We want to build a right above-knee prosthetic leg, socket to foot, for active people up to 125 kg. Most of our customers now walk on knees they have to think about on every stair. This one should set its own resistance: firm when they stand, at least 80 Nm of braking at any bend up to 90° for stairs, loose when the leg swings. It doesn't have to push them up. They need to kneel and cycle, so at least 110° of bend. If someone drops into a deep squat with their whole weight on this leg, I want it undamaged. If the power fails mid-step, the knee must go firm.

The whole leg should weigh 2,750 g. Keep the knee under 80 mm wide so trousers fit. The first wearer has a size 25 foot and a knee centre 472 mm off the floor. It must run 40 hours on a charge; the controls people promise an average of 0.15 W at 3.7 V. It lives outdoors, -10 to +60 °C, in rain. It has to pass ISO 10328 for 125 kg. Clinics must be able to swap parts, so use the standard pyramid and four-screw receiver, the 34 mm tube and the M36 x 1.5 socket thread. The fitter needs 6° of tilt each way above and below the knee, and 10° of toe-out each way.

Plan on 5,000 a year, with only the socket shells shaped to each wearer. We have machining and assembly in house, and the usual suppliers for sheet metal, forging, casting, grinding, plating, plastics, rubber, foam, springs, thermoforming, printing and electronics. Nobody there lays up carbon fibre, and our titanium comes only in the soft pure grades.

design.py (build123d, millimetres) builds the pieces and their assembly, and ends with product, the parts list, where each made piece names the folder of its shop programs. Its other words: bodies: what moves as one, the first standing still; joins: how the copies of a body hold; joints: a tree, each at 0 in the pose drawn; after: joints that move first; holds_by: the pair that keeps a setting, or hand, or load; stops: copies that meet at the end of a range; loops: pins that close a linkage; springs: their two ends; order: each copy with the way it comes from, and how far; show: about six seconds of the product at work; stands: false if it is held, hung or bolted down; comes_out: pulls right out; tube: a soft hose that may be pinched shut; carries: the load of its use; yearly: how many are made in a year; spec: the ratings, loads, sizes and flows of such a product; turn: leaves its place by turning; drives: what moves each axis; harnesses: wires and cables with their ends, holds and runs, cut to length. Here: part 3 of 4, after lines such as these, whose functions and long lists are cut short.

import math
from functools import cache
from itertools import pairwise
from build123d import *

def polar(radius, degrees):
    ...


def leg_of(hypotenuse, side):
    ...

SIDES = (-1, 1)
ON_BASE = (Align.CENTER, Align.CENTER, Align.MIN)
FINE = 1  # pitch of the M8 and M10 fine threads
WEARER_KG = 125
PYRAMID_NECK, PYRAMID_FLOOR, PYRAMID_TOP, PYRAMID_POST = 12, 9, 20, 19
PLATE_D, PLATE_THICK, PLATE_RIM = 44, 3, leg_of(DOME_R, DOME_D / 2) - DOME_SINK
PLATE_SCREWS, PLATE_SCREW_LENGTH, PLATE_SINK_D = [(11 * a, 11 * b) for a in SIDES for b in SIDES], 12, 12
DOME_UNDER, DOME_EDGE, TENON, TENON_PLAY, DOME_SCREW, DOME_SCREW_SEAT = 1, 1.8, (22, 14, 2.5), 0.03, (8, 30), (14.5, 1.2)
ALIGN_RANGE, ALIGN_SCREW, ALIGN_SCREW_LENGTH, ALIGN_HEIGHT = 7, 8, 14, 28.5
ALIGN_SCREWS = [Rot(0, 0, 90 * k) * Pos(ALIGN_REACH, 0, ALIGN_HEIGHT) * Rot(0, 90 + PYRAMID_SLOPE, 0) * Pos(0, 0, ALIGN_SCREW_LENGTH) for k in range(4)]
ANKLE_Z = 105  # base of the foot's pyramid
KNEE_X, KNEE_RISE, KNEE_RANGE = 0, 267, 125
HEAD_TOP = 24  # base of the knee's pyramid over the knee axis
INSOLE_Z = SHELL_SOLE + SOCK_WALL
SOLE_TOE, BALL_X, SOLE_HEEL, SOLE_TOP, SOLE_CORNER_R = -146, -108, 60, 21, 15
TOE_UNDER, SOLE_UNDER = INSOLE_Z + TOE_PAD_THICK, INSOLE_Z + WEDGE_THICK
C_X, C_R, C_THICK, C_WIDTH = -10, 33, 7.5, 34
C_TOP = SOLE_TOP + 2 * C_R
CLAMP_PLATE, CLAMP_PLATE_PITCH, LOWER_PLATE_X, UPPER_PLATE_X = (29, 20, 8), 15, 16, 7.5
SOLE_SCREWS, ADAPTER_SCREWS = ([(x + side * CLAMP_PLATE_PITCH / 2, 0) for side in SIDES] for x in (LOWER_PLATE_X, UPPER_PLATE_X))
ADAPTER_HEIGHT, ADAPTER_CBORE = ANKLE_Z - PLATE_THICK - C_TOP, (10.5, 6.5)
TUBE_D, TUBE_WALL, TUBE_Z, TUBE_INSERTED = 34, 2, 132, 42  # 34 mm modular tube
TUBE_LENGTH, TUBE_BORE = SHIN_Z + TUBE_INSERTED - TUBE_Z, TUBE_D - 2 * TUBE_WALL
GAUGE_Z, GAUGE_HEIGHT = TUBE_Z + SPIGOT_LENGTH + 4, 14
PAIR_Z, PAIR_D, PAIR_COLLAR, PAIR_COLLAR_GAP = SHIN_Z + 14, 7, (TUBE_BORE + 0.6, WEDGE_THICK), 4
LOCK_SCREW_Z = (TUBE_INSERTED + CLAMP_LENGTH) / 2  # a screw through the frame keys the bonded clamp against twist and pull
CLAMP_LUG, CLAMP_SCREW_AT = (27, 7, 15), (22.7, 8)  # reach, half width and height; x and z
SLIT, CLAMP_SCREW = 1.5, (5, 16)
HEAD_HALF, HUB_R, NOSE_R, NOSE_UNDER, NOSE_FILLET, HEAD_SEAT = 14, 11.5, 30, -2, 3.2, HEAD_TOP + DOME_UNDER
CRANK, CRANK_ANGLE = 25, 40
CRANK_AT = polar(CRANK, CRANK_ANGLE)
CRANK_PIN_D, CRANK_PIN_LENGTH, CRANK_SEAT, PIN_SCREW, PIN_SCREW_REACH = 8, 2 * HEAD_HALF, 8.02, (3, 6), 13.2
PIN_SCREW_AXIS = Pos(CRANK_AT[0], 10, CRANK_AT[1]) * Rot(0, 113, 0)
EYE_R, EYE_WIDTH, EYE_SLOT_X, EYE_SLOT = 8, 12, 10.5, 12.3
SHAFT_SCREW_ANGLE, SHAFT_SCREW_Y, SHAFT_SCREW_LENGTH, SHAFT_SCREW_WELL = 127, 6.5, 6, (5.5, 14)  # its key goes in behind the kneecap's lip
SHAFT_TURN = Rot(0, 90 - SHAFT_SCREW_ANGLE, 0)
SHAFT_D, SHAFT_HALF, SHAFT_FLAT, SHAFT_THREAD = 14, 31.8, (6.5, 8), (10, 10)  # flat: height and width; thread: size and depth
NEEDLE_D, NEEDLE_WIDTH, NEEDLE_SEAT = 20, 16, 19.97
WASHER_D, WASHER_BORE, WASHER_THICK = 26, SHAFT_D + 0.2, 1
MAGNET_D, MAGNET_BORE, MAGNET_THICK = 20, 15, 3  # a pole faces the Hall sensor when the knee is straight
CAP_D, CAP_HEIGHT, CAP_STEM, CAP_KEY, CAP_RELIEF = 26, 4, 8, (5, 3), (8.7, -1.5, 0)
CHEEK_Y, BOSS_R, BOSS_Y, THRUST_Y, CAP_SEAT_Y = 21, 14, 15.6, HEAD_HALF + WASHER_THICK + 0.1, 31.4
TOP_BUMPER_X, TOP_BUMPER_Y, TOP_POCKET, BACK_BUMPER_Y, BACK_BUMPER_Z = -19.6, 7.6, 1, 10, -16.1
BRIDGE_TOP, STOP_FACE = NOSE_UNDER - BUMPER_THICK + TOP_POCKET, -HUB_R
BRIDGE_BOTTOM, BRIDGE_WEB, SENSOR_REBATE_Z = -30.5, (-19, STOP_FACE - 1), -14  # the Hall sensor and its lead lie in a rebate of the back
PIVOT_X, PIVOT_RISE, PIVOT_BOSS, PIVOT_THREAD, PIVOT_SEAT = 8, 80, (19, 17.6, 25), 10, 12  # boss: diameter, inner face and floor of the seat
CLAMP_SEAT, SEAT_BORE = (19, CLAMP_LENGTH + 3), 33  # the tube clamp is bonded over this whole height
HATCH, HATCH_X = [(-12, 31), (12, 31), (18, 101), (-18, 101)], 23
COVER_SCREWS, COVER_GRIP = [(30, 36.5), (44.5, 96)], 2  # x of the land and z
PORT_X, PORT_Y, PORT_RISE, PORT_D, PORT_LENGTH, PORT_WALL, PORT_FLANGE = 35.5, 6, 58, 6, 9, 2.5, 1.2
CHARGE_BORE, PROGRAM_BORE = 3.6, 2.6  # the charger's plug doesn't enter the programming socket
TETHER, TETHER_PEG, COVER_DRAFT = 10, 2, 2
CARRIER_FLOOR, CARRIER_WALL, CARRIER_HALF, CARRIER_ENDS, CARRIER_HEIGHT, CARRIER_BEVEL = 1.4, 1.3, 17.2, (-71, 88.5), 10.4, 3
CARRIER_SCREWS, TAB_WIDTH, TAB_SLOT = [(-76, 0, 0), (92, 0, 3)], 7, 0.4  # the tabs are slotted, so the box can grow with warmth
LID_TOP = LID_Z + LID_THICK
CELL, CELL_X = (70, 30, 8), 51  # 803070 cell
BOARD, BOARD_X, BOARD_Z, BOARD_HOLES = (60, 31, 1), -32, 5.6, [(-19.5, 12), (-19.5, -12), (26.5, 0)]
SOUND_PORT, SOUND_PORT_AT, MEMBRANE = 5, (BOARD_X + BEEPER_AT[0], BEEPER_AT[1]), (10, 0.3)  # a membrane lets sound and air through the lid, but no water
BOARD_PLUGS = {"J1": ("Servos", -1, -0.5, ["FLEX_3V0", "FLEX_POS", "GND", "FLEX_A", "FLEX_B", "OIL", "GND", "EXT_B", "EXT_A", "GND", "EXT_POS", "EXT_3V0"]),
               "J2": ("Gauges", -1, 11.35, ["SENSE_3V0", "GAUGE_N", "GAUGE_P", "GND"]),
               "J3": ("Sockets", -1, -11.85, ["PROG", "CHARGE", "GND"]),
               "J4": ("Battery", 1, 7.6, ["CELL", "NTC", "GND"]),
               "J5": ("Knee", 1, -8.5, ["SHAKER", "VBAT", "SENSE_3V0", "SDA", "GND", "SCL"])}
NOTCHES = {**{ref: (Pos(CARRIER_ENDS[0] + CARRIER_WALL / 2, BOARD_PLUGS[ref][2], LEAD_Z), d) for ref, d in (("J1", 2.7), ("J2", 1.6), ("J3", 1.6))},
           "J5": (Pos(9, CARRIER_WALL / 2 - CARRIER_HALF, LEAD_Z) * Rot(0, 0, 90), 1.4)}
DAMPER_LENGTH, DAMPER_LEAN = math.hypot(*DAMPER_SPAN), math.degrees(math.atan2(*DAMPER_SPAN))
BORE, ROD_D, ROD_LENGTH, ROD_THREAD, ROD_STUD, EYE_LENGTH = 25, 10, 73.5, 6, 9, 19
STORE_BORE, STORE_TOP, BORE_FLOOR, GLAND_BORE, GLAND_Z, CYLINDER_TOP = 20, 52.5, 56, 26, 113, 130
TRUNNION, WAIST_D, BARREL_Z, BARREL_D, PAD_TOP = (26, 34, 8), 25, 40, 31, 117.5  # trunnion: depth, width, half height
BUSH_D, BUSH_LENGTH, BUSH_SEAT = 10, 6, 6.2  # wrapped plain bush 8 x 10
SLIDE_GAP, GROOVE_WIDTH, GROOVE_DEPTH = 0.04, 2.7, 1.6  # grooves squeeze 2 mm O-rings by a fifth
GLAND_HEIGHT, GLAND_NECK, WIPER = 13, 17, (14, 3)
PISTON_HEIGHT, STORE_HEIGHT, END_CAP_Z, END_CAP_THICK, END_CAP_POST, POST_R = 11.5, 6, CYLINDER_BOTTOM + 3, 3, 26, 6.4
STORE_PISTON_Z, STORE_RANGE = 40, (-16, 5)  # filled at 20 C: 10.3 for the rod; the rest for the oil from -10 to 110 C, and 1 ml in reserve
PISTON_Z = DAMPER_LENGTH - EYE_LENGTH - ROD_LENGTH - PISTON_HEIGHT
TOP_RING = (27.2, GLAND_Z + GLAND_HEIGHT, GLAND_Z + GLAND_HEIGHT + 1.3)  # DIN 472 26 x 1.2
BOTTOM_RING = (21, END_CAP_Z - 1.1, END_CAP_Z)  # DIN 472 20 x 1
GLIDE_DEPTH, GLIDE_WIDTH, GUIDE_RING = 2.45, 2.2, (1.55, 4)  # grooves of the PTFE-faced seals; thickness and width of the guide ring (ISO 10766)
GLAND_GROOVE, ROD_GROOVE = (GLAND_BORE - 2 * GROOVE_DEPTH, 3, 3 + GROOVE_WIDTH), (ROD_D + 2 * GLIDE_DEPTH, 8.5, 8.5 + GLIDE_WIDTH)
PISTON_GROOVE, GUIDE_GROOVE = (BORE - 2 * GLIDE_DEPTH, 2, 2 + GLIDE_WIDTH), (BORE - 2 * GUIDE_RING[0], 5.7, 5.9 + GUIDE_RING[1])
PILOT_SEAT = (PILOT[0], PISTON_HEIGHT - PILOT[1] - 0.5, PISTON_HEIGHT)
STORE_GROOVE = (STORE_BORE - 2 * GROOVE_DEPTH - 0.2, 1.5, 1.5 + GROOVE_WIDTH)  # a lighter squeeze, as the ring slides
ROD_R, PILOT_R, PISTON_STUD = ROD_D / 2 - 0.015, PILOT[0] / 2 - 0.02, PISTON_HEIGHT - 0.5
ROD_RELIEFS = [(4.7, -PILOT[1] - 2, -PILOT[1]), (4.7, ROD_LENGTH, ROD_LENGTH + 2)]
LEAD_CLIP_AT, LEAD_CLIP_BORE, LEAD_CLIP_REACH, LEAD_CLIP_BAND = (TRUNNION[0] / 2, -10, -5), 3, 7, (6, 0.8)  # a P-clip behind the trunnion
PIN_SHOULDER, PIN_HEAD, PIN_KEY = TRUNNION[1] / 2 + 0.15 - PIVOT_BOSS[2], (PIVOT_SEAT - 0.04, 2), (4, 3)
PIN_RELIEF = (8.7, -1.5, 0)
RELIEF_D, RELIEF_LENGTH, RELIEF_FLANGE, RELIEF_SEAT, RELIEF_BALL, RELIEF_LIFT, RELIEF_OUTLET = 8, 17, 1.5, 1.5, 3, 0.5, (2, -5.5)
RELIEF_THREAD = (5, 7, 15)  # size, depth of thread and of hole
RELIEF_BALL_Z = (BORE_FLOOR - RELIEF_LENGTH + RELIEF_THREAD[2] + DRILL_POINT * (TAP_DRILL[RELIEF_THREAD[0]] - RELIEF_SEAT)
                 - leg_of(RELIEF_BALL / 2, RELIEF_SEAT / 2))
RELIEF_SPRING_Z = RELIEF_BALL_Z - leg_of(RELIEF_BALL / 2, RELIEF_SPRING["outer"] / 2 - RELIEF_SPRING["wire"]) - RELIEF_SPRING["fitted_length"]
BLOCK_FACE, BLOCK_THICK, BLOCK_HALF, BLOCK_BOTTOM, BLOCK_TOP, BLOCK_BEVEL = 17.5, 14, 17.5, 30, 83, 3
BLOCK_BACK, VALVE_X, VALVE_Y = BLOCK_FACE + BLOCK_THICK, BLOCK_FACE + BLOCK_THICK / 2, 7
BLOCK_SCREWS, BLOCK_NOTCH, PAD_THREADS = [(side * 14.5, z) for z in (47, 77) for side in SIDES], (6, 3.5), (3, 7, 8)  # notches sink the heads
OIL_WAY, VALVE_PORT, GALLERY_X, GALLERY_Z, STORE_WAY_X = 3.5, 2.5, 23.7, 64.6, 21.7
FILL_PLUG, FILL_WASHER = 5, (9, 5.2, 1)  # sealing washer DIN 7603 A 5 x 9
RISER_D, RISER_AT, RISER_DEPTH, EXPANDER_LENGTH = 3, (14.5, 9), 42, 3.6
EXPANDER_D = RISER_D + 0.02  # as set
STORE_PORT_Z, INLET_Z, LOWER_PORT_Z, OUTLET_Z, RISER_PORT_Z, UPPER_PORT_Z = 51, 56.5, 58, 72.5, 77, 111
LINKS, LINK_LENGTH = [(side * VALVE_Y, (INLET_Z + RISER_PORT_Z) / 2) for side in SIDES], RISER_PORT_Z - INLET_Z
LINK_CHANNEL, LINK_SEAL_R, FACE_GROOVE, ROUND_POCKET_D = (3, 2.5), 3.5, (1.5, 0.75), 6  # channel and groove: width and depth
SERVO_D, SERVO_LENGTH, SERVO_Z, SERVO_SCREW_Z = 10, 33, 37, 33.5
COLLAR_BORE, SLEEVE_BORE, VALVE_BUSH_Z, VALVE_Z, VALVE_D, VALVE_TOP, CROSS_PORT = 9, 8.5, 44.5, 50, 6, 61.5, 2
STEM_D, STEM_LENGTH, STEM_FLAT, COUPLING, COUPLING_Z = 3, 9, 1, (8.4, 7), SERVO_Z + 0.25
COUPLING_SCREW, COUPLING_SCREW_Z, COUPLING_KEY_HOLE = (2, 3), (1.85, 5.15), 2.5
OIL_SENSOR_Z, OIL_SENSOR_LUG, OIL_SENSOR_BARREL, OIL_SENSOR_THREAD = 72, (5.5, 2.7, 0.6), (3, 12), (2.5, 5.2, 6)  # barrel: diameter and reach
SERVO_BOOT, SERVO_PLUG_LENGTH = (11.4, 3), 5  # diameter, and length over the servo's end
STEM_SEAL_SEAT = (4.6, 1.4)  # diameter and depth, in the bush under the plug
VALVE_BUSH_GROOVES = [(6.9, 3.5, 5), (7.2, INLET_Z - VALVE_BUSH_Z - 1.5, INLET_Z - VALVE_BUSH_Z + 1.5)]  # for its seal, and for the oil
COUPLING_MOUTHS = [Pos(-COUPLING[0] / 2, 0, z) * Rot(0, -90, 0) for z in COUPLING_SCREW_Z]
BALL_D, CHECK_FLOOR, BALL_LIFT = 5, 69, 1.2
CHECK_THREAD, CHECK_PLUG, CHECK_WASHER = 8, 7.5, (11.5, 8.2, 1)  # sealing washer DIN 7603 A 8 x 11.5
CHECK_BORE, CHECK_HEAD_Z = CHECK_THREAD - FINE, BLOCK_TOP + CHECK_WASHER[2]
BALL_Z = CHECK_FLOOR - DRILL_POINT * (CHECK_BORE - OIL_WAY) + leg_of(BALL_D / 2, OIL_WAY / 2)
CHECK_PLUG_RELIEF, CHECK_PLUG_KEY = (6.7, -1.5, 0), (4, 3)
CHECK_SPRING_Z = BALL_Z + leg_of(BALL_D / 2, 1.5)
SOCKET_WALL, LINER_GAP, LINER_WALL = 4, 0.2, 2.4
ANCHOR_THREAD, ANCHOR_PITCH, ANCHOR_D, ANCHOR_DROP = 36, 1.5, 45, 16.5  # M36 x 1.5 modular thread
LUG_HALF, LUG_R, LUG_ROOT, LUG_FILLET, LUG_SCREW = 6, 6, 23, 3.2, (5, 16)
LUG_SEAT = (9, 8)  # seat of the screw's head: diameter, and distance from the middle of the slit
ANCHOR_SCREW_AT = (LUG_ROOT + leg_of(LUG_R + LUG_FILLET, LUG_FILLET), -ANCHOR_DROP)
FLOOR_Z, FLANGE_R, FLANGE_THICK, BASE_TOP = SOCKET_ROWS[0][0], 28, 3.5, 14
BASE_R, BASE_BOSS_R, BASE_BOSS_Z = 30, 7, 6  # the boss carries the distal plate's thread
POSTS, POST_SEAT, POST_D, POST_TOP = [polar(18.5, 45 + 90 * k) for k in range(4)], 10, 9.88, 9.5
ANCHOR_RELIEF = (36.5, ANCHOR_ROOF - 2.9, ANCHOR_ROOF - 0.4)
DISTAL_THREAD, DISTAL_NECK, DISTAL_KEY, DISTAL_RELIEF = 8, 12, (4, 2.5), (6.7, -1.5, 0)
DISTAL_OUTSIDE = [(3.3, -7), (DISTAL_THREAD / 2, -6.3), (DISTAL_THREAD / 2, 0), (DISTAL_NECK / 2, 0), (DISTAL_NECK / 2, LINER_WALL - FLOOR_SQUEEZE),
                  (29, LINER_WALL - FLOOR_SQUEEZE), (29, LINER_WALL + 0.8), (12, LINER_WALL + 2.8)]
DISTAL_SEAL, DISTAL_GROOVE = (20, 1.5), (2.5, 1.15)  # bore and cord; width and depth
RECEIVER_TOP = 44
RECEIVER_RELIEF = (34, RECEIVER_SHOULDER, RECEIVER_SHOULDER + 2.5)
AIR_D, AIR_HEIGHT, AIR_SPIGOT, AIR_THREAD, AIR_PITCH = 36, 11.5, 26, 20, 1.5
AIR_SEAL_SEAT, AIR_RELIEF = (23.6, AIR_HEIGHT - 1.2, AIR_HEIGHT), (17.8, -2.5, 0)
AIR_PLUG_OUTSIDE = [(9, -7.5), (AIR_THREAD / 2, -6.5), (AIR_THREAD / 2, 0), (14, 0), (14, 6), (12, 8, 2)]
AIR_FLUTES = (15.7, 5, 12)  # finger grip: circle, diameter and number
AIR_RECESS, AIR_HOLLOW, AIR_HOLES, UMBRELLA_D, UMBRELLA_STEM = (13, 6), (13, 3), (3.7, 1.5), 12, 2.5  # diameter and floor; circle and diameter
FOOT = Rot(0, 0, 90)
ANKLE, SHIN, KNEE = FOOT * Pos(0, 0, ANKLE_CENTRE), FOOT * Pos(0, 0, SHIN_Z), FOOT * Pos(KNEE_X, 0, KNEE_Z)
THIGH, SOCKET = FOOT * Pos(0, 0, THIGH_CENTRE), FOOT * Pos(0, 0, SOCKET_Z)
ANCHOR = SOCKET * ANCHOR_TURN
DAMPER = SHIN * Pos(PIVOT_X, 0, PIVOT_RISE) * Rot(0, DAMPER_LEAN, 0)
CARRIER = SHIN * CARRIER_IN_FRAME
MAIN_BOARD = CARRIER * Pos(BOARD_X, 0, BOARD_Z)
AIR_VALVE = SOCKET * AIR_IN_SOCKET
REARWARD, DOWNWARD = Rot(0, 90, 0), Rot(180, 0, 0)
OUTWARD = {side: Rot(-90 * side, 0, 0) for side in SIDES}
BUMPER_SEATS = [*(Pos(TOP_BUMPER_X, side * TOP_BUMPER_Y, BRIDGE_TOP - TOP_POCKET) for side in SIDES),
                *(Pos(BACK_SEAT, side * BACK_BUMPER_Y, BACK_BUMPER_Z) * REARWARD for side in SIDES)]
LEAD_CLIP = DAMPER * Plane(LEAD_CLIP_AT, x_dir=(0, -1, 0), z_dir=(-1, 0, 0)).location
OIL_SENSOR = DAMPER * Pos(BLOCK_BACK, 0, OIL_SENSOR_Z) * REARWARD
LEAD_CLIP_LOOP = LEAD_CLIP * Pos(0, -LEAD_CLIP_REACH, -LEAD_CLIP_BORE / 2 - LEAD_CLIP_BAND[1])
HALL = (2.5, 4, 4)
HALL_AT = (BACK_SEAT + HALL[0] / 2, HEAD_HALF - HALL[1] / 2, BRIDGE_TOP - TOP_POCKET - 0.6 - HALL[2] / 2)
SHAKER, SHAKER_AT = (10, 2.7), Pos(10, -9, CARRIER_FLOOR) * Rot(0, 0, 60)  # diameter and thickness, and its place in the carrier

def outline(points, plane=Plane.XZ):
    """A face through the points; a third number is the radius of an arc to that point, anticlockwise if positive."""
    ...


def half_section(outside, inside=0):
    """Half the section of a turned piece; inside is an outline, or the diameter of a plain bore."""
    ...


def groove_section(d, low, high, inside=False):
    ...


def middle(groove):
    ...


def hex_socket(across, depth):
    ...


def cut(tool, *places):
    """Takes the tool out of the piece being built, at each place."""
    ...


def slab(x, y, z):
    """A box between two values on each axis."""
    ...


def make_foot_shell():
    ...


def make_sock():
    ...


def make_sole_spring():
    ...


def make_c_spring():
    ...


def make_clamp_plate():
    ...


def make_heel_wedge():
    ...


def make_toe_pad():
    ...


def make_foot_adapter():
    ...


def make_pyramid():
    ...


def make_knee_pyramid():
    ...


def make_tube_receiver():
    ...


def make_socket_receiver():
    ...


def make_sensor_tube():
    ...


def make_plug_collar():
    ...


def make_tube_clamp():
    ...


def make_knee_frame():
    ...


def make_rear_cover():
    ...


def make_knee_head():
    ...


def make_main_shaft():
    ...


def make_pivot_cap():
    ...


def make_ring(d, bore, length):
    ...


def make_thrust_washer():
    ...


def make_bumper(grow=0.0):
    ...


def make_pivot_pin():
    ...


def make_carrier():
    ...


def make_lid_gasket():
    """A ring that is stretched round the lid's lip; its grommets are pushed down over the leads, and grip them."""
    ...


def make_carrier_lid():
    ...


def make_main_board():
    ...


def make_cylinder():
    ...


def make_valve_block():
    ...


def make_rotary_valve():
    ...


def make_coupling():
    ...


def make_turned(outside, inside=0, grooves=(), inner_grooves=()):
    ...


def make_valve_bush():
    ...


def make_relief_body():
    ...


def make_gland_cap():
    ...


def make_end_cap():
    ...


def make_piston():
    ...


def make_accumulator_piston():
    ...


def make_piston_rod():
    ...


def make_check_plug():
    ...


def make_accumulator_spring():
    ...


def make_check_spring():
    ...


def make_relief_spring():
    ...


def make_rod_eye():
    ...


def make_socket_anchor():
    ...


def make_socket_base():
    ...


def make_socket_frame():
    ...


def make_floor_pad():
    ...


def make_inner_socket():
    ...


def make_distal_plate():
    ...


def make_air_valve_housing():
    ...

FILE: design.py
def make_air_valve_plug():
    with BuildPart() as plug:
        revolve(half_section(AIR_PLUG_OUTSIDE, UMBRELLA_STEM), Axis.Z)
        revolve(groove_section(*AIR_RELIEF), Axis.Z, mode=Mode.SUBTRACT)
        revolve(groove_section(*AIR_RECESS, 10, inside=True), Axis.Z, mode=Mode.SUBTRACT)
        revolve(groove_section(*AIR_HOLLOW, -10, inside=True), Axis.Z, mode=Mode.SUBTRACT)
        with PolarLocations(AIR_HOLES[0], 4):
            Hole(AIR_HOLES[1] / 2)
        with PolarLocations(AIR_FLUTES[0], AIR_FLUTES[2]):
            Hole(AIR_FLUTES[1] / 2)
    return plug.part


# ---------------------------------------------------------------- bought parts


def make_screw(kind, d, length):
    """ISO 4762 cap, ISO 7380 button, ISO 10642 countersunk and ISO 4026 set screws."""
    r, tip = d / 2, min(0.12 * d, 0.6)
    head_r = {"cap": 0.75 * d + 0.5, "button": 0.95 * d if d < 8 else 0.875 * d, "countersunk": 1.12 * d, "set": r}[kind]
    head = {"cap": [(r, 0), (head_r, 0), (head_r, 0.9 * d), (head_r - 0.08 * d, d)],
            "button": [(r, 0), (head_r, 0), (head_r, 0.08 * d), (0.42 * d, 0.55 * d, d)],
            "countersunk": [(r, r - head_r), (head_r, 0)],
            "set": [(r, 0)]}[kind]
    key = {"cap": {3: 2.5, 4: 3, 5: 4, 6: 5}, "button": {2.5: 1.5, 3: 2, 4: 2.5, 5: 3, 6: 4, 8: 5}, "countersunk": {5: 3},
           "set": {2: 0.9, 3: 1.5, 4: 2, 5: 2.5, 8: 4}}[kind][d]
    with BuildPart() as screw:
        revolve(half_section([(r - tip, -length), (r, tip - length), *head]), Axis.Z)
        cut(hex_socket(key, 0.45 * d), Pos(0, 0, head[-1][1]))
    return screw.part


def make_board_screw():
    with BuildPart() as screw:
        revolve(half_section([(0.2, -5), (1.1, -3.3), (1.1, 0), (2.1, 0), (2.1, 1.1), (1.4, 1.8)]), Axis.Z)
        cut(slab((-1, 1), (-0.25, 0.25), (0.8, 2)), Rot(0, 0, 0), Rot(0, 0, 90))
    return screw.part


def make_dowel(d, length):
    r, lead_in = d / 2, d / 10
    return make_turned([(r - lead_in, 0), (r, lead_in), (r, length - lead_in), (r - lead_in, length)])


def make_lead_clip():
    """A P-clip from the face that it is screwed to, with its loop along X."""
    (width, thick), r = LEAD_CLIP_BAND, LEAD_CLIP_BORE / 2
    with BuildPart() as clip:
        add(slab((-width / 2, width / 2), (-LEAD_CLIP_REACH, 3.5), (-2 * thick, 0)))
        with Locations(Pos(0, -LEAD_CLIP_REACH, -r - thick) * REARWARD):
            Cylinder(r + thick, width)
            Hole(r)
        Hole(1.6)
    return clip.part


def make_o_ring(bore, cord):
    with BuildPart() as ring:
        Torus((bore + cord) / 2, cord / 2)
    return ring.part


def make_link_seal():
    """An O-ring as it lies in one of the valve block's long grooves."""
    length, r = LINK_LENGTH, LINK_SEAL_R
    with BuildPart() as ring:
        with BuildLine() as path:
            Line((-length / 2, -r), (length / 2, -r))
            CenterArc((length / 2, 0), r, -90, 180)
            Line((length / 2, r), (-length / 2, r))
            CenterArc((-length / 2, 0), r, 90, 180)
        with BuildSketch(Plane.YZ.offset(-length / 2)), Locations((-r, 0)):
            Circle(0.5)
        sweep(path=path.wire())
    return ring.part


def make_snap_ring(d, width, thick):
    with BuildPart() as ring:
        with BuildSketch():
            Circle(d / 2)
            Circle(d / 2 - width, mode=Mode.SUBTRACT)
            Rectangle(d, 5, align=(Align.MAX, Align.CENTER), mode=Mode.SUBTRACT)
            with Locations(*((-leg_of(d / 2 - width / 2, 4), side * 4) for side in SIDES)):
                Circle(0.6, mode=Mode.SUBTRACT)
        extrude(amount=thick)
    return ring.part


def make_ball(d):
    with BuildPart() as ball:
        Sphere(d / 2)
    return ball.part


def make_servo():
    """Planetary gearhead, coreless motor and encoder, from the front face down."""
    r = SERVO_D / 2 - 0.01
    return make_turned([(r - 0.5, -SERVO_LENGTH), (r, 0.5 - SERVO_LENGTH), (r, -0.5), (r - 0.4, 0)],
                       [(0, -SERVO_LENGTH), (0, -4), (STEM_D / 2 + 0.02, -4), (STEM_D / 2 + 0.02, 0)], [(9.4, -13.4, -13), (9.4, -29.4, -29)])


def make_servo_shaft():
    with BuildPart() as shaft:
        revolve(half_section([(STEM_D / 2, -3.95), (STEM_D / 2, 3.5), (STEM_D / 2 - 0.2, 3.7)]), Axis.Z)
        add(slab((-STEM_FLAT, -5), (-5, 5), (0.2, 5)), mode=Mode.SUBTRACT)
    return shaft.part


def make_servo_plug():
    """A plug potted in a boot that grips the servo's end, from that end face."""
    (d, grip), r = SERVO_BOOT, SERVO_D / 2 - 0.4
    return make_turned([(3.4, -SERVO_PLUG_LENGTH), (4.6, -3.8), (d / 2, -1), (d / 2, grip)], [(0, -SERVO_PLUG_LENGTH), (0, 0), (r, 0), (r, grip)])


def make_oil_sensor():
    (d, bore, thick), (barrel, reach) = OIL_SENSOR_LUG, OIL_SENSOR_BARREL
    with BuildPart() as sensor:
        with BuildSketch():
            Circle(d / 2)
            Rectangle(reach, barrel, align=(Align.MIN, Align.CENTER))
            Circle(bore / 2, mode=Mode.SUBTRACT)
        extrude(amount=thick)
        with BuildSketch(Plane.YZ.offset(reach)):
            RectangleRounded(barrel, barrel, 1, align=(Align.CENTER, Align.MIN))
        extrude(amount=d - reach)
    return sensor.part


def make_cell():
    with BuildPart() as cell:
        Box(*CELL, align=ON_BASE)
        fillet(cell.edges().filter_by(Axis.X), 2)
    return cell.part


def make_hall_sensor():
    with BuildPart() as sensor:
        Box(*HALL)
        chamfer(sensor.edges().filter_by(Axis.Z).group_by(Axis.X)[-1], 0.7)
    return sensor.part


def make_gauge_bridge():
    """Four foil gauges on one carrier strip, potted in polyurethane with the terminal that their lead leaves."""
    r = TUBE_BORE / 2 - 0.03
    with BuildPart() as bridge:
        Cylinder(r, GAUGE_HEIGHT, align=ON_BASE)
        Hole(r - 1)
        add(slab((0.6 - r, 3.6 - r), (-4, 4), (GAUGE_HEIGHT - 6, GAUGE_HEIGHT)))
    return bridge.part


def make_port(bore):
    return make_turned([(PORT_D / 2, -PORT_LENGTH), (PORT_D / 2, 0), (4.2, 0), (4.2, PORT_FLANGE)],
                       [(0, -PORT_LENGTH), (0, -6), (bore / 2, -6), (bore / 2, PORT_FLANGE)])


def make_port_cap(bore):
    """A stopper with a pull tab, and a tether whose barbed peg stays in the cover."""
    r, peg = bore / 2 + 0.1, TETHER_PEG / 2
    with BuildPart() as cap:
        revolve(half_section([(r - 0.4, -4), (r, -3.5), (r, 0), (4.6, 0), (4.6, 0.8), (3.6, 1.8, 1)]), Axis.Z)
        extrude(outline([(-3.5, 0.2), (-2.5, 1.2), (-8, 6), (-9, 5)]), 2.5, both=True)
        add(slab((3, TETHER + 1.5), (-1.5, 1.5), (0, 0.7)))
        add(Pos(TETHER, 0) * Solid.revolve(half_section([(0.6, -6.2), (peg + 0.4, -4.6), (peg, -4.6), (peg, 0)]), 360, Axis.Z))
    return cap.part


def make_umbrella():
    floor, r = AIR_HOLLOW[1] - AIR_RECESS[1], UMBRELLA_STEM / 2
    return make_turned([(0.8, floor - 2), (r + 0.4, floor - 0.5), (r + 0.4, floor), (r, floor), (r, 0), (UMBRELLA_D / 2, 0), (UMBRELLA_D / 2, 0.4), (1, 2, 12)])


if __name__ == "__main__":
    pyramid, bumper, washer, pivot_cap, pivot_pin = make_pyramid(), make_bumper(), make_thrust_washer(), make_pivot_cap(), make_pivot_pin()
    valve, valve_bush, coupling, servo, servo_shaft = make_rotary_valve(), make_valve_bush(), make_coupling(), make_servo(), make_servo_shaft()
    ball, check_spring, check_plug, link_seal = make_ball(BALL_D), make_check_spring(), make_check_plug(), make_link_seal()
    clamp_plate, board_screw, valve_seal, expander = make_clamp_plate(), make_board_screw(), make_o_ring(STEM_D, 1), make_ring(EXPANDER_D, 0, EXPANDER_LENGTH)
    needle_bearing, pivot_bush = make_ring(NEEDLE_D, SHAFT_D, NEEDLE_WIDTH), make_ring(BUSH_D, 8.02, BUSH_LENGTH)
    align_screw, plate_screw = make_screw("set", ALIGN_SCREW, ALIGN_SCREW_LENGTH), make_screw("countersunk", 5, PLATE_SCREW_LENGTH)
    membrane, servo_plug = make_ring(MEMBRANE[0], 0, MEMBRANE[1]), make_servo_plug()
    coupling_screw = Pos(0, 0, STEM_FLAT + COUPLING_SCREW[1] - COUPLING[0] / 2) * make_screw("set", *COUPLING_SCREW)
    on_rod = lambda z: DAMPER * Pos(0, 0, z)
    on_valves = lambda z: [DAMPER * Pos(VALVE_X, side * VALVE_Y, z) for side in SIDES]
    on_knee = lambda y: [KNEE * OUTWARD[side] * Pos(0, 0, y) for side in SIDES]
    on_pivot = lambda y: [DAMPER * OUTWARD[side] * Pos(0, 0, y) for side in SIDES]
    on_ports = lambda x: [SHIN * Pos(x, side * PORT_Y, PORT_RISE) * REARWARD for side in SIDES]
    assembly = Compound(children=[
        FOOT * make_foot_shell(),  # Foot shell-1
        FOOT * make_sock(),  # Sock-1
        FOOT * make_sole_spring(),  # Sole spring-1
        FOOT * make_c_spring(),  # C spring-1
        FOOT * Pos(0, 0, INSOLE_Z) * make_heel_wedge(),  # Heel wedge-1
        FOOT * Pos(0, 0, INSOLE_Z) * make_toe_pad(),  # Toe pad-1
        FOOT * Pos(LOWER_PLATE_X, 0, SOLE_TOP + C_THICK) * clamp_plate,  # Clamp plate-1
        FOOT * Pos(UPPER_PLATE_X, 0, C_TOP - C_THICK - CLAMP_PLATE[2]) * clamp_plate,  # Clamp plate-2
        *[FOOT * Pos(x, y, SOLE_UNDER) * DOWNWARD * make_screw("button", 6, 25) for x, y in SOLE_SCREWS],  # Sole screw
        FOOT * Pos(0, 0, C_TOP) * make_foot_adapter(),  # Foot adapter-1
        *[FOOT * Pos(x, y, C_TOP + ADAPTER_HEIGHT - ADAPTER_CBORE[1]) * make_screw("cap", 6, 25) for x, y in ADAPTER_SCREWS],  # Adapter screw
        FOOT * Pos(0, 0, ANKLE_Z) * pyramid,  # Pyramid-1
        *[FOOT * Pos(x, y, ANKLE_Z + PLATE_RIM - 0.4) * plate_screw for x, y in PLATE_SCREWS],  # Pyramid screw
        ANKLE * make_tube_receiver(),  # Tube receiver-1
        *[centre * seat * align_screw for centre in (ANKLE, THIGH) for seat in ALIGN_SCREWS],  # Alignment screw
        FOOT * Pos(0, 0, TUBE_Z) * make_sensor_tube(),  # Sensor tube-1
        FOOT * Pos(0, 0, GAUGE_Z) * make_gauge_bridge(),  # Strain gauge bridge-1
        FOOT * Pos(0, 0, PAIR_Z - PAIR_COLLAR[1] / 2) * make_plug_collar(),  # Plug collar-1
        SHIN * make_tube_clamp(),  # Tube clamp-1
        SHIN * Pos(CLAMP_SCREW_AT[0], CLAMP_LUG[1], CLAMP_SCREW_AT[1]) * OUTWARD[1] * make_screw("cap", *CLAMP_SCREW),  # Clamp screw-1
        SHIN * make_knee_frame(),  # Knee frame-1
        SHIN * Pos(HATCH_X, 0, LOCK_SCREW_Z) * REARWARD * make_screw("button", 4, 8),  # Lock screw-1
        SHIN * make_rear_cover(),  # Rear cover-1
        *[SHIN * Pos(x + COVER_GRIP, 0, z) * REARWARD * make_screw("button", 3, 6) for x, z in COVER_SCREWS],  # Cover screw
        on_ports(PORT_X)[0] * make_port(CHARGE_BORE),  # Charging socket-1
        on_ports(PORT_X)[1] * make_port(PROGRAM_BORE),  # Programming socket-1
        on_ports(PORT_X + PORT_FLANGE)[0] * make_port_cap(CHARGE_BORE),  # Dust cap-1
        on_ports(PORT_X + PORT_FLANGE)[1] * make_port_cap(PROGRAM_BORE),  # Small dust cap-1
        *[KNEE * seat * bumper for seat in BUMPER_SEATS],  # Bumper
        *[place * needle_bearing for place in on_knee(CAP_SEAT_Y - NEEDLE_WIDTH)],  # Needle bearing
        *[place * washer for place in on_knee(THRUST_Y - WASHER_THICK)],  # Thrust washer
        KNEE * Pos(HALL_AT) * make_hall_sensor(),  # Hall sensor-1
        CARRIER * SHAKER_AT * make_ring(SHAKER[0], 0, SHAKER[1]),  # Vibration motor-1
        CARRIER * make_carrier(),  # Carrier-1
        *[CARRIER * Pos(x, y, z + CARRIER_FLOOR) * make_screw("button", 2.5, 5) for x, y, z in CARRIER_SCREWS],  # Carrier screw
        CARRIER * Pos(CELL_X, 0, CARRIER_FLOOR) * make_cell(),  # Battery-1
        MAIN_BOARD * make_main_board(),  # Main board-1
        *[MAIN_BOARD * Pos(x, y, BOARD[2]) * board_screw for x, y in BOARD_HOLES],  # Board screw
        CARRIER * make_lid_gasket(),  # Lid gasket-1
        CARRIER * make_carrier_lid(),  # Carrier lid-1
        CARRIER * Pos(*SOUND_PORT_AT, LID_TOP) * membrane,  # Vent membrane-1
        KNEE * make_knee_head(),  # Knee head-1
        KNEE * SHAFT_TURN * OUTWARD[1] * make_main_shaft(),  # Main shaft-1
        KNEE * SHAFT_TURN * Pos(0, SHAFT_SCREW_Y, SHAFT_FLAT[0] + SHAFT_SCREW_LENGTH) * make_screw("set", 5, SHAFT_SCREW_LENGTH),  # Shaft screw-1
        on_knee(HEAD_HALF - MAGNET_THICK - 0.1)[1] * make_ring(MAGNET_D, MAGNET_BORE, MAGNET_THICK),  # Encoder magnet-1
        *[place * pivot_cap for place in on_knee(SHAFT_HALF)],  # Pivot cap
        KNEE * Pos(CRANK_AT[0], -CRANK_PIN_LENGTH / 2, CRANK_AT[1]) * OUTWARD[1] * make_dowel(CRANK_PIN_D, CRANK_PIN_LENGTH),  # Crank pin-1
        KNEE * PIN_SCREW_AXIS * Pos(0, 0, CRANK_PIN_D / 2 + PIN_SCREW[1]) * make_screw("set", *PIN_SCREW),  # Pin screw-1
        KNEE * Pos(0, 0, HEAD_TOP) * make_knee_pyramid(),  # Knee pyramid-1
        KNEE * Pos(0, 0, HEAD_TOP + PYRAMID_TOP - DOME_SCREW_SEAT[1]) * make_screw("button", *DOME_SCREW),  # Dome screw-1
        *[place * pivot_pin for place in on_pivot(PIVOT_BOSS[2])],  # Pivot pin
        *[place * pivot_bush for place in on_pivot(TRUNNION[1] / 2 - BUSH_LENGTH)],  # Pivot bush
        DAMPER * make_cylinder(),  # Cylinder-1
        DAMPER * Pos(*RISER_AT, PAD_TOP - EXPANDER_LENGTH) * expander,  # Expander plug-1
        LEAD_CLIP * make_lead_clip(),  # Lead clip-1
        LEAD_CLIP * DOWNWARD * Pos(0, 0, 2 * LEAD_CLIP_BAND[1]) * make_screw("button", 3, 6),  # Clip screw-1
        on_rod(BORE_FLOOR) * make_relief_body(),  # Relief body-1
        on_rod(RELIEF_BALL_Z) * make_ball(RELIEF_BALL),  # Relief ball-1
        on_rod(RELIEF_SPRING_Z) * make_relief_spring(),  # Relief spring-1
        on_rod(RELIEF_SPRING_Z - 5) * DOWNWARD * make_screw("set", RELIEF_THREAD[0], 5),  # Relief screw-1
        on_rod(GLAND_Z) * make_gland_cap(),  # Gland cap-1
        on_rod(GLAND_Z + middle(GLAND_GROOVE)) * make_o_ring(22, 2),  # Gland seal-1
        on_rod(GLAND_Z + ROD_GROOVE[1] + 0.25) * make_ring(ROD_GROOVE[0], ROD_D - 0.7, GLIDE_WIDTH - 0.5),  # Rod seal-1
        on_rod(GLAND_Z + 0.4) * make_ring(12, ROD_D + 0.02, BUSH_LENGTH),  # Guide bush-1
        on_rod(GLAND_Z + GLAND_NECK - WIPER[1]) * make_ring(WIPER[0], ROD_D - 0.5, WIPER[1]),  # Wiper-1
        on_rod(TOP_RING[1]) * make_snap_ring(TOP_RING[0], 2.8, 1.2),  # Top snap ring-1
        on_rod(PISTON_Z) * make_piston(),  # Piston-1
        on_rod(PISTON_Z + PISTON_GROOVE[1] + 0.25) * make_ring(BORE + 0.7, PISTON_GROOVE[0], GLIDE_WIDTH - 0.5),  # Piston seal-1
        on_rod(PISTON_Z + GUIDE_GROOVE[1] + 0.1) * make_ring(BORE - 2 * SLIDE_GAP, GUIDE_GROOVE[0], GUIDE_RING[1]),  # Guide ring-1
        on_rod(PISTON_Z + PISTON_HEIGHT) * make_piston_rod(),  # Piston rod-1
        on_rod(DAMPER_LENGTH) * make_rod_eye(),  # Rod eye-1
        on_rod(DAMPER_LENGTH) * Pos(0, -EYE_WIDTH / 2, 0) * OUTWARD[1] * make_ring(BUSH_D, CRANK_PIN_D + 0.05, EYE_WIDTH),  # Eye bush-1
        on_rod(STORE_PISTON_Z) * make_accumulator_piston(),  # Accumulator piston-1
        on_rod(STORE_PISTON_Z + middle(STORE_GROOVE)) * make_o_ring(16, 2),  # Accumulator seal-1
        on_rod(END_CAP_Z + END_CAP_THICK) * make_accumulator_spring(),  # Accumulator spring-1
        on_rod(END_CAP_Z) * make_end_cap(),  # End cap-1
        on_rod(END_CAP_Z) * DOWNWARD * membrane,  # Vent membrane-2
        on_rod(END_CAP_Z - 1) * make_snap_ring(BOTTOM_RING[0], 2.3, 1),  # Bottom snap ring-1
        DAMPER * make_valve_block(),  # Valve block-1
        *[DAMPER * Pos(BLOCK_BACK - BLOCK_NOTCH[1], y, z) * REARWARD * make_screw("cap", 3, 16) for y, z in BLOCK_SCREWS],  # Block screw
        *[DAMPER * Pos(BLOCK_FACE + FACE_GROOVE[1] / 2, y, z) * REARWARD * link_seal for y, z in LINKS],  # Link seal
        DAMPER * Pos(BLOCK_FACE + FACE_GROOVE[1] / 2, 0, STORE_PORT_Z) * REARWARD * make_o_ring(4, 1),  # Port seal-1
        DAMPER * Pos(STORE_WAY_X, 0, BLOCK_TOP - EXPANDER_LENGTH) * expander,  # Way plug-1
        DAMPER * Pos(GALLERY_X, BLOCK_HALF, GALLERY_Z) * OUTWARD[1] * make_ring(*FILL_WASHER),  # Fill washer-1
        DAMPER * Pos(GALLERY_X, BLOCK_HALF + FILL_WASHER[2], GALLERY_Z) * OUTWARD[1] * make_screw("button", FILL_PLUG, 6),  # Fill plug-1
        *[place * valve for place in on_valves(VALVE_Z)],  # Rotary valve
        *[place * valve_seal for place in on_valves(VALVE_Z - STEM_SEAL_SEAT[1] / 2)],  # Valve seal
        *[place * valve_bush for place in on_valves(VALVE_BUSH_Z)],  # Valve bush
        *[place * make_o_ring(6.5, 1) for place in on_valves(VALVE_BUSH_Z + middle(VALVE_BUSH_GROOVES[0]))],  # Bush seal
        *[place * coupling for place in on_valves(COUPLING_Z)],  # Coupling

        *[place * mouth * coupling_screw for mouth in COUPLING_MOUTHS for place in on_valves(COUPLING_Z)],  # Coupling screw
        *[place * servo for place in on_valves(SERVO_Z)],  # Servo motor
        *[place * servo_shaft for place in on_valves(SERVO_Z)],  # Servo shaft
        *[place * servo_plug for place in on_valves(SERVO_Z - SERVO_LENGTH)],  # Servo plug
        OIL_SENSOR * make_oil_sensor(),  # Oil sensor-1
        OIL_SENSOR * Pos(0, 0, OIL_SENSOR_LUG[2]) * make_screw("button", OIL_SENSOR_THREAD[0], 5),  # Sensor screw-1
        *[DAMPER * Pos(VALVE_X, side * (VALVE_Y + SERVO_D / 2 + 3.99), SERVO_SCREW_Z) * OUTWARD[side] * make_screw("set", 3, 4) for side in SIDES],  # Servo screw
        *[place * ball for place in on_valves(BALL_Z)],  # Check ball
        *[place * check_spring for place in on_valves(CHECK_SPRING_Z)],  # Check spring
        *[place * make_ring(*CHECK_WASHER) for place in on_valves(BLOCK_TOP)],  # Sealing washer
        *[place * check_plug for place in on_valves(CHECK_HEAD_Z)],  # Check plug
        THIGH * make_socket_receiver(),  # Socket receiver-1
        ANCHOR * make_socket_anchor(),  # Socket anchor-1
        ANCHOR * Pos(ANCHOR_SCREW_AT[0], -LUG_SEAT[1], ANCHOR_SCREW_AT[1]) * OUTWARD[-1] * make_screw("cap", *LUG_SCREW),  # Anchor clamp screw-1
        SOCKET * make_socket_frame(),  # Socket frame-1
        SOCKET * make_floor_pad(),  # Floor pad-1
        ANCHOR * make_socket_base(),  # Socket base-1
        *[ANCHOR * Pos(x, y, BASE_TOP - 0.4) * plate_screw for x, y in POSTS],  # Anchor screw
        SOCKET * make_inner_socket(),  # Inner socket-1
        SOCKET * Pos(0, 0, BASE_TOP) * make_distal_plate(),  # Distal plate-1
        SOCKET * Pos(0, 0, BASE_TOP + LINER_WALL + DISTAL_GROOVE[1] / 2) * make_o_ring(*DISTAL_SEAL),  # Distal seal-1
        AIR_VALVE * make_air_valve_housing(),  # Air valve housing-1
        AIR_VALVE * Pos(0, 0, middle(AIR_SEAL_SEAT)) * make_o_ring(20, 1.5),  # Air valve seal-1
        AIR_VALVE * Pos(0, 0, AIR_HEIGHT) * make_air_valve_plug(),  # Air valve plug-1
        AIR_VALVE * Pos(0, 0, AIR_HEIGHT + AIR_RECESS[1]) * make_umbrella(),  # Umbrella valve-1
    ])


# ---------------------------------------------------------------- the product


def spot(place, x=0.0, y=0.0, z=0.0):
    return [round(v, 4) for v in (place * Pos(x, y, z)).position]


def way(place, x=0, y=0, z=0):
    return [round(v, 6) + 0.0 for v in (place * Pos(x, y, z)).position - place.position]


def copies(name, count, first=1):
    return [f"{name}-{k}" for k in range(first, first + count)]


def ones(*names):
    return [f"{name}-1" for name in names]


def pairs(*names):
    return [copy for name in names for copy in copies(name, 2)]


def made(name, material, finish, **more):
    return {name: {"folder": name.lower().replace(" ", "_"), "material": material, "finish": finish, **more}}


def unit(name, material, finish, grams, **more):
    return {"bought": name, "material": material, "finish": finish, "grams": grams, **more}


def thread(male, d, pitch, place, low, high):
    return {"male": male, "d": d, "pitch": pitch, "from": spot(place, z=low), "to": spot(place, z=high)}


def put(what, direction=None, travel=30):
    step = {"put": [what] if isinstance(what, str) else what}
    return {**step, "from": direction, "travel": travel} if direction else step


def put_pair(name, travel):
    return [put(f"{name}-1", INNER, travel), put(f"{name}-2", OUTER, travel)]


def stretched(what):
    return {"put": [what], "in_place": "opened"}  # pulled over the foot like a shoe


UP, DOWN, REAR, INNER, OUTER = [0, 0, 1], [0, 0, -1], way(FOOT, x=1), way(FOOT, y=-1), way(FOOT, y=1)
ROD_UP, ROD_DOWN, ROD_REAR, ROD_FRONT = way(DAMPER, z=1), way(DAMPER, z=-1), way(DAMPER, x=1), way(DAMPER, x=-1)
OFF_CARRIER, OFF_SOCKET, HERE = way(CARRIER, z=1), way(AIR_VALVE, z=1), Location()
ALLOY, NBR, KNEE_GREY, BLACK = "aluminium 7075-T6", "rubber NBR", "#4b4644 paint", "#201f1f paint"
ADAPTER_STEEL = "stainless steel 420"  # at 32 HRC, and pure titanium would yield under the set screws
WEIGHT = round(WEARER_KG * 9.81)
TOE_OFF = FOOT * Pos(BALL_X, 0, 0) * Rot(0, 7, 0)  # the load line from the ball of the foot to the hip
SPRING_SET = "carbon-fibre foot spring set, size 25, for 125 kg, tested to ISO 10328"
SERVO = "coreless servo gear motor 10 mm, 3 V 0.3 A, planetary 64:1, with magnetic encoder and JST GH socket"  # it gives the output's angle as a voltage
VALVES = {"flexion valve": 1, "extension valve": 2}
CHECKS = {"lower check": 1, "upper check": 2}
SET_SCREWS = {f"{joint} screw {k + 1}": (holder, centre * seat, f"Alignment screw-{first + k}")
              for joint, holder, centre, first in (("foot", "tube", ANKLE, 1), ("socket", "receiver", THIGH, 5)) for k, seat in enumerate(ALIGN_SCREWS)}
THREAD_LOCKED = {"Clamp plate-1": pairs("Sole screw"), "Clamp plate-2": pairs("Adapter screw"), "Foot adapter-1": copies("Pyramid screw", 4),
                 "Knee head-1": ones("Shaft screw", "Pin screw", "Dome screw"), "Main shaft-1": pairs("Pivot cap"),
                 "Tube clamp-1": ones("Lock screw"), "Knee frame-1": pairs("Pivot pin"), "Piston rod-1": ones("Piston", "Rod eye"),
                 "Cylinder-1": [*copies("Block screw", 4), "Clip screw-1"], "Relief body-1": ones("Relief screw"),
                 "Valve block-1": [*pairs("Servo screw"), "Sensor screw-1"], "Socket anchor-1": copies("Anchor screw", 4), "Socket base-1": ones("Distal plate"),
                 **{f"Coupling-{k}": [f"Coupling screw-{k}", f"Coupling screw-{k + 2}"] for k in VALVES.values()}}
BACKED_OFF, TAKEN_OUT = 1260, 4320  # degrees of a set screw that free the pyramid for its whole range, and that take the screw out


def valve_spot(number, z):
    return spot(DAMPER, VALVE_X, SIDES[number - 1] * VALVE_Y, z)


def pose(seconds, flexion=0, valves=(0, 0), screws=0, tilt=0, lean=0, toe_out=0, rotation=0):
    x, z = polar(CRANK, CRANK_ANGLE - flexion)
    rod = math.hypot(KNEE_X + x - PIVOT_X, KNEE_RISE + z - PIVOT_RISE) - DAMPER_LENGTH
    aligned = {f"{joint} alignment.{axis}": side * angle for joint, side in (("foot", 1), ("socket", -1)) for axis, angle in (("tilt", tilt), ("lean", lean), ("turn", 0))}
    return {"move": {"knee": flexion, "accumulator": round(rod * (ROD_D / STORE_BORE) ** 2, 2), **dict(zip(VALVES, valves)),
                     **dict.fromkeys(SET_SCREWS, screws), **aligned, "toe-out": toe_out, "socket rotation": rotation}, "seconds": seconds}


def lead(on, place, at, out, by="lead", **more):
    return {"on": on, "by": by, "at": spot(place, *at), "out": way(place, *out), "row": way(place, y=1), **more}


def plug(ref, **more):
    return {"board": "Main board-1", "ref": ref, **more}


def dab(on, place, at, along):
    return {"by": "glue", "on": on, "at": spot(place, *at), "along": way(place, *along)}


def wires(ref, end, size, colours, amps):
    """From pins of a board's socket, by their colours, to an end's pins in turn."""
    return [[BOARD_PLUGS[ref][3][pin - 1], f"board.{pin}", f"{end}.{k + 1}", f"{size} {colour}", amps] for k, (pin, colour) in enumerate(colours.items())]


def notch(ref):
    """The gasket's grommet grips a lead where it leaves the carrier."""
    place = CARRIER * NOTCHES[ref][0]
    return {"by": "Lid gasket-1", "at": spot(place), "along": way(place, x=1), "after": "@lid set"}


def pair_half(mates, end):
    """One half of the watertight plug pair in the tube, which is mated before the knee goes on."""
    return {"by": "M5 4", "mates": mates, "body": "tube", "after": "@knee unit", "at": spot(FOOT, z=PAIR_Z), "out": way(FOOT, z=end), "row": REAR}


def in_shin(*points):
    return [spot(SHIN, *at) for at in points]


def coiled(start, end):
    """A turn of slack round the tube's axis, from the front."""
    return in_shin(*((*polar(9, 180 + 90 * k), start + (end - start) * k / 3) for k in range(4)))


GAUGE_COLOURS = {1: "red", 2: "white", 3: "green", 4: "black"}
# Supply: the 3.7 V cell feeds the warners, a 3 V 1 A rail for the servos and a 3 V 0.25 A rail for the processor. That rail stays in the box:
# each encoder, and the gauges with the angle sensor, hang on it by a switch that limits them to 0.1 A and reports a short.
# The rear socket charges the cell from 5 V; a 30 V switch parts the charger from it above 6.1 V, and a fuse and a suppressor stand before that.
# Safe state: a 0.47 F reserve behind a diode feeds all of these for 0.7 s when the cell, its fuse or its plug fails; the valves need 0.1 s to reach
# their stance setting. The processor warns and sets them so on loss of the cell, on a sensor's fault and after each watchdog reset, and frees the swing
# only with the reserve charged. A valve that has lost its encoder is run by time into its shut sector, which is 58 degrees wide.
# Drivers: a MOSFET bridge on the main board for each valve servo (0.3 A, 0.5 A at stall).
# Cables: battery, knee sensor with vibration motor, servos with oil sensor, gauges (with a plug pair) and rear sockets.
# All five plugs go onto the board on the bench, before the lid does. Outside the box no contact lies bare: each is potted, booted or in an IP67 plug.
HARNESSES = [
    {"name": "Battery lead", "after": "Board screw-1",
     "ends": {"board": plug("J4"), "cell": lead("Battery-1", CARRIER, (CELL_X - CELL[0] / 2, 11, 5.4), (-1, 0, 0))},
     "runs": [["board", 20, "cell"]],
     "wires": wires("J4", "cell", "AWG28 silicone", {1: "red", 2: "white", 3: "black"}, 0.8)},
    {"name": "Knee lead", "after": "Board screw-1",
     "ends": {"board": plug("J5"), "shaker": lead("Vibration motor-1", CARRIER * SHAKER_AT, (SHAKER[0] / 2, 0, SHAKER[1] / 2), (1, 0, 0)),
              "hall": lead("Hall sensor-1", KNEE * Pos(HALL_AT), (0, -HALL[1] / 2, 0), (0, -1, 0), row=UP, after="Carrier screw-1")},
     # it climbs the bridge in the middle, where the head's fork leaves room
     "holds": {"notch": notch("J5"),
               **{name: dab("Carrier lid-1", CARRIER, (x, y, LID_TOP + 0.9), (1, 0, 0)) for name, x, y in (("lower", 22, -12), ("middle", 50, -12), ("upper", 80, 0))},
               "bridge": {**dab("Knee frame-1", KNEE, (BRIDGE_WEB[1] + 1, 0, BACK_BUMPER_Z), (0, 0, 1)), "after": "Carrier screw-1"}},
     "runs": [["board", 14, "notch", 28, spot(CARRIER, 13, -CARRIER_HALF - 2, LID_TOP + 1), "lower", 28.5, "middle", 34, "upper",
               32, spot(KNEE, STOP_FACE + 3, 0, BRIDGE_BOTTOM - 1), "bridge", 19, "hall"],
              ["board", 20, "shaker"]],
     "wires": [*wires("J5", "shaker", "AWG32 PTFE", {1: "blue", 2: "red"}, 0.07),
               *wires("J5", "hall", "AWG32 PTFE", {3: "orange", 4: "white", 5: "black", 6: "yellow"}, 0.01)]},
    {"name": "Servo lead", "after": "Board screw-1",
     "ends": {"board": plug("J1"),
              **{name.split()[0]: lead(f"Servo motor-{k}", DAMPER, (VALVE_X, SIDES[k - 1] * VALVE_Y, SERVO_Z - SERVO_LENGTH - SERVO_PLUG_LENGTH), (0, 0, -1),
                                       "JST GH 5", drawn=f"Servo plug-{k}", after=f"Servo plug-{k}", keyed="its sleeve has the colour of its socket")
                 for name, k in VALVES.items()},
              "oil": lead("Oil sensor-1", OIL_SENSOR, (OIL_SENSOR_BARREL[1], 0, OIL_SENSOR_BARREL[0] / 2), (1, 0, 0), after="Sensor screw-1")},
     "holds": {"notch": notch("J1"), "clip": {"by": "Lead clip-1", "at": spot(LEAD_CLIP_LOOP), "along": OUTER, "after": "Pivot pin-2"},
               "block": {**dab("Valve block-1", DAMPER, (BLOCK_BACK + 0.8, 0, BLOCK_BOTTOM + 4), (0, 0, 1)), "after": "Sensor screw-1"}},
     "runs": [["board", 6, "notch", 55, *in_shin((-8, -7, 61), (7, -15, 63)), "clip", 24, "flexion"], ["clip", 26, "extension"], ["clip", 60, "block", 27, "oil"]],
     "wires": [*wires("J1", "flexion", "AWG30 flex", {1: "orange", 2: "white", 3: "black", 4: "red", 5: "blue"}, 0.3),
               *wires("J1", "extension", "AWG30 flex", {12: "orange", 11: "white", 10: "black", 9: "red", 8: "blue"}, 0.3),
               *wires("J1", "oil", "AWG30 flex", {6: "yellow", 7: "black"}, 0.001)]},
    {"name": "Tube lead", "after": "Board screw-1",
     "ends": {"board": plug("J2"), "plug": pair_half("Gauge lead.plug", 1)},
     "holds": {"notch": notch("J2")},
     "runs": [["board", 6, "notch"], {"via": ["notch", 75, *coiled(55, 48), "plug"], "cover": "twisted"}],
     "wires": wires("J2", "plug", "AWG30 PTFE", GAUGE_COLOURS, 0.003)},
    {"name": "Gauge lead", "after": "Strain gauge bridge-1",
     "ends": {"plug": pair_half("Tube lead.plug", -1), "bridge": lead("Strain gauge bridge-1", FOOT, (-12.8, 0, GAUGE_Z + GAUGE_HEIGHT), (0, 0, 1))},
     "runs": [{"via": ["bridge", 75, *coiled(-23, -18), "plug"], "cover": "twisted"}],
     "wires": [[net, f"plug.{pin}", f"bridge.{pin}", f"AWG30 PTFE {GAUGE_COLOURS[pin]}", 0.003] for pin, net in enumerate(BOARD_PLUGS["J2"][3], 1)]},
    # The sockets' solder cups are potted in the sealant that beds them; the lead's slack hangs in the clamp, and lets the cover come off.
    {"name": "Socket lead", "after": "Board screw-1",
     "ends": {"board": plug("J3"),
              **{name: lead(copy, SHIN, (PORT_X - PORT_LENGTH, side * PORT_Y, PORT_RISE), (-0.8, 0, -0.6), "solder", pitch=2.5)
                 for name, copy, side in (("charge", "Charging socket-1", -1), ("program", "Programming socket-1", 1))}},
     "holds": {"notch": notch("J3"), "fork": {"at": spot(SHIN, 14, 1, CLAMP_SEAT[1] + 2), "along": REAR}},
     "runs": [["board", 6, "notch", 80, *in_shin((-8, 9, 52), (0, 11, 28), (7, 8, 48)), "fork", 16, "charge"], ["fork", 15, "program"]],
     "wires": [["CHARGE", "board.2", "charge.1", "AWG30 silicone red", 0.5], ["GND", "board.3", "charge.2", "AWG30 silicone black", 0.5],
               ["PROG", "board.1", "program.1", "AWG30 silicone yellow", 0.01], ["GND", "charge.2", "program.2", "AWG30 silicone black", 0.01]]},
]

product = {
    "name": "Above-knee prosthetic leg with a microprocessor-controlled hydraulic knee",
    "yearly": 5000,  # knee, adapters and foot are series parts; only the two socket shells are formed for each wearer
    "pieces": {
        **made("Foot shell", "rubber", "#e2b47e plastic"),
        **made("Clamp plate", ALLOY, "aluminium"),
        **made("Heel wedge", "foam", "grey plastic"),  # microcellular polyurethane
        **made("Toe pad", "foam", "grey plastic"),  # microcellular polyurethane
        **made("Foot adapter", ALLOY, "aluminium"),
        **made("Pyramid", ADAPTER_STEEL, "stainless steel"),
        **made("Knee pyramid", ADAPTER_STEEL, "stainless steel"),
        **made("Tube receiver", ADAPTER_STEEL, "stainless steel"),
        **made("Sensor tube", ALLOY, "aluminium"),
        **made("Plug collar", "foam", "grey plastic"),
        **made("Tube clamp", ALLOY, "aluminium"),
        **made("Knee frame", "aluminium A356", KNEE_GREY,
               threads=[thread(False, PIVOT_THREAD, FINE, Pos(PIVOT_X, 0, PIVOT_RISE) * OUTWARD[side], *PIVOT_BOSS[1:]) for side in SIDES]),
        **made("Rear cover", "PC-ABS", KNEE_GREY),
        **made("Carrier", "PC-ABS V0", "black plastic"),
        **made("Carrier lid", "PC-ABS V0", "black plastic"),
        **made("Lid gasket", "silicone", "grey rubber"),  # 40 Shore A
        **made("Main board", "FR4", "green plastic"),
        **made("Bumper", "rubber", "black rubber"),  # polyurethane elastomer of 95 Shore A
        **made("Thrust washer", "PTFE", "white plastic"),
        **made("Knee head", ALLOY, KNEE_GREY),
        **made("Main shaft", "case-hardening steel 16MnCr5", "chrome",
               threads=[thread(False, SHAFT_THREAD[0], FINE, end, SHAFT_HALF - SHAFT_THREAD[1], SHAFT_HALF) for end in (HERE, DOWNWARD)]),
        **made("Pivot cap", ALLOY, BLACK, threads=[thread(True, SHAFT_THREAD[0], FINE, HERE, -CAP_STEM, CAP_RELIEF[1])]),
        **made("Pivot pin", "stainless steel 303", "stainless steel", threads=[thread(True, PIVOT_THREAD, FINE, HERE, PIN_SHOULDER, PIN_RELIEF[1])]),
        **made("Cylinder", ALLOY, "aluminium"),
        **made("Gland cap", ALLOY, "aluminium"),
        **made("End cap", ALLOY, "aluminium"),
        **made("Piston", ALLOY, "aluminium", threads=[thread(False, ROD_THREAD, 1, HERE, 0, PILOT_SEAT[1])]),
        **made("Piston rod", "alloy steel 42CrMo4", "chrome",
               threads=[thread(True, ROD_THREAD, 1, HERE, -PISTON_STUD, ROD_RELIEFS[0][1]), thread(True, ROD_THREAD, 1, HERE, ROD_LENGTH + 2, ROD_LENGTH + ROD_STUD)]),
        **made("Rod eye", ALLOY, "aluminium", threads=[thread(False, ROD_THREAD, 1, HERE, -EYE_LENGTH, -BUSH_D / 2)]),
        **made("Accumulator piston", ALLOY, "aluminium"),
        **made("Accumulator spring", "spring steel", "steel"),
        **made("Relief body", "stainless steel 303", "stainless steel"),
        **made("Relief spring", "spring steel", "steel"),
        **made("Valve block", ALLOY, "aluminium",
               threads=[thread(False, CHECK_THREAD, FINE, Pos(VALVE_X, side * VALVE_Y, BLOCK_TOP), -CHECK_PLUG - 1, 0) for side in SIDES]),
        **made("Rotary valve", "stainless steel 420", "steel"),
        **made("Valve bush", "phosphor bronze", "bronze"),
        **made("Coupling", "brass C360", "brass"),
        **made("Check spring", "stainless steel 304", "steel"),
        **made("Check plug", "stainless steel 303", "stainless steel", threads=[thread(True, CHECK_THREAD, FINE, HERE, -CHECK_PLUG, CHECK_PLUG_RELIEF[1])]),
        **made("Socket receiver", ADAPTER_STEEL, "stainless steel", threads=[thread(True, ANCHOR_THREAD, ANCHOR_PITCH, HERE, RECEIVER_RELIEF[2], RECEIVER_TOP)]),
        **made("Socket anchor", ALLOY, "aluminium", threads=[thread(False, ANCHOR_THREAD, ANCHOR_PITCH, HERE, -ANCHOR_DROP, ANCHOR_RELIEF[1])]),
        **made("Distal plate", ALLOY, "aluminium", threads=[thread(True, DISTAL_THREAD, FINE, HERE, DISTAL_OUTSIDE[0][1], DISTAL_RELIEF[1])]),
        **made("Socket base", ALLOY, "aluminium", threads=[thread(False, DISTAL_THREAD, FINE, HERE, BASE_BOSS_Z, BASE_TOP)]),
        **made("Socket frame", "PP", "#0d0f14 plastic"),
        **made("Inner socket", "LDPE", "#e4e8ec plastic"),  # EVA or ionomer
        **made("Air valve housing", "LDPE", "white plastic", threads=[thread(False, AIR_THREAD, AIR_PITCH, HERE, -LINER_WALL, AIR_SEAL_SEAT[1])]),
        **made("Air valve plug", "acetal (POM)", "white plastic", threads=[thread(True, AIR_THREAD, AIR_PITCH, HERE, AIR_PLUG_OUTSIDE[0][1], AIR_RELIEF[1])]),
        **made("Floor pad", "PP", "#0d0f14 plastic"),
        "Sock": unit("protective foot sock, polyethylene knit, size 25", "fabric", "white fabric", 15),
        "Sole spring": unit(SPRING_SET, "carbon fibre", "#1b1b1d plastic", 82),
        "C spring": unit(SPRING_SET, "carbon fibre", "#1b1b1d plastic", 64),
        "Umbrella valve": unit("silicone umbrella check valve 12 mm", "silicone", "#6f7170 plastic", 0.3),
        "Strain gauge bridge": unit("foil strain gauge full bridge 1000 ohm, potted watertight with its terminal", "PET", "#c98a2b plastic", 1.5),
        "Hall sensor": unit("two-axis Hall angle sensor TMAG5273, I2C, 3 V, potted with its lead, knee angle encoder", "bakelite", "black plastic", 0.15),
        "Oil sensor": unit("NTC thermistor 10 k, potted in an M2.5 ring lug, to 125 C", "brass", "chrome", 0.5),
        "Servo plug": unit("JST GH 5 plug potted in a sealing boot, for the 10 mm servo, IP67", NBR, "black rubber", 0.5),
        "Vibration motor": unit("coin vibration motor 10 x 2.7, 3 V 0.07 A", "steel", "steel", 0.9),
        "Encoder magnet": unit("ring magnet NdFeB 20 x 15 x 3, diametral", "steel", "chrome", 3.1),
        "Battery": unit("lithium-ion cell 803070, 3.7 V 1.8 Ah, with protection and thermistor", "aluminium", "#3a62b0 plastic", 36),
        "Servo motor": unit(SERVO, "steel", "steel", 14),
        "Servo shaft": unit(SERVO, "steel", "steel", 0.5),
        "Charging socket": unit("sealed DC panel socket 3.5 x 1.3, 5 V 1 A", "brass", "chrome", 1.5),
        "Programming socket": unit("sealed jack panel socket 2.5, 2 poles", "brass", "chrome", 1.5),
        "Dust cap": unit("silicone dust cap with pull tab and tether, for a 3.5 mm socket", "silicone", "black rubber", 0.3),
        "Small dust cap": unit("silicone dust cap with pull tab and tether, for a 2.5 mm socket", "silicone", "black rubber", 0.3),
        "Vent membrane": unit("self-adhesive acoustic vent 10 mm, ePTFE on woven backing, IP67", "fabric", "white fabric", 0.02),
        "Lead clip": unit("nylon P-clip for a 3 mm cable, M3", "PA6", "white plastic", 0.2),
        "Needle bearing": unit("drawn cup needle bearing HK1416-2RS, 14 x 20 x 16, sealed and greased", "steel", "steel", 13),
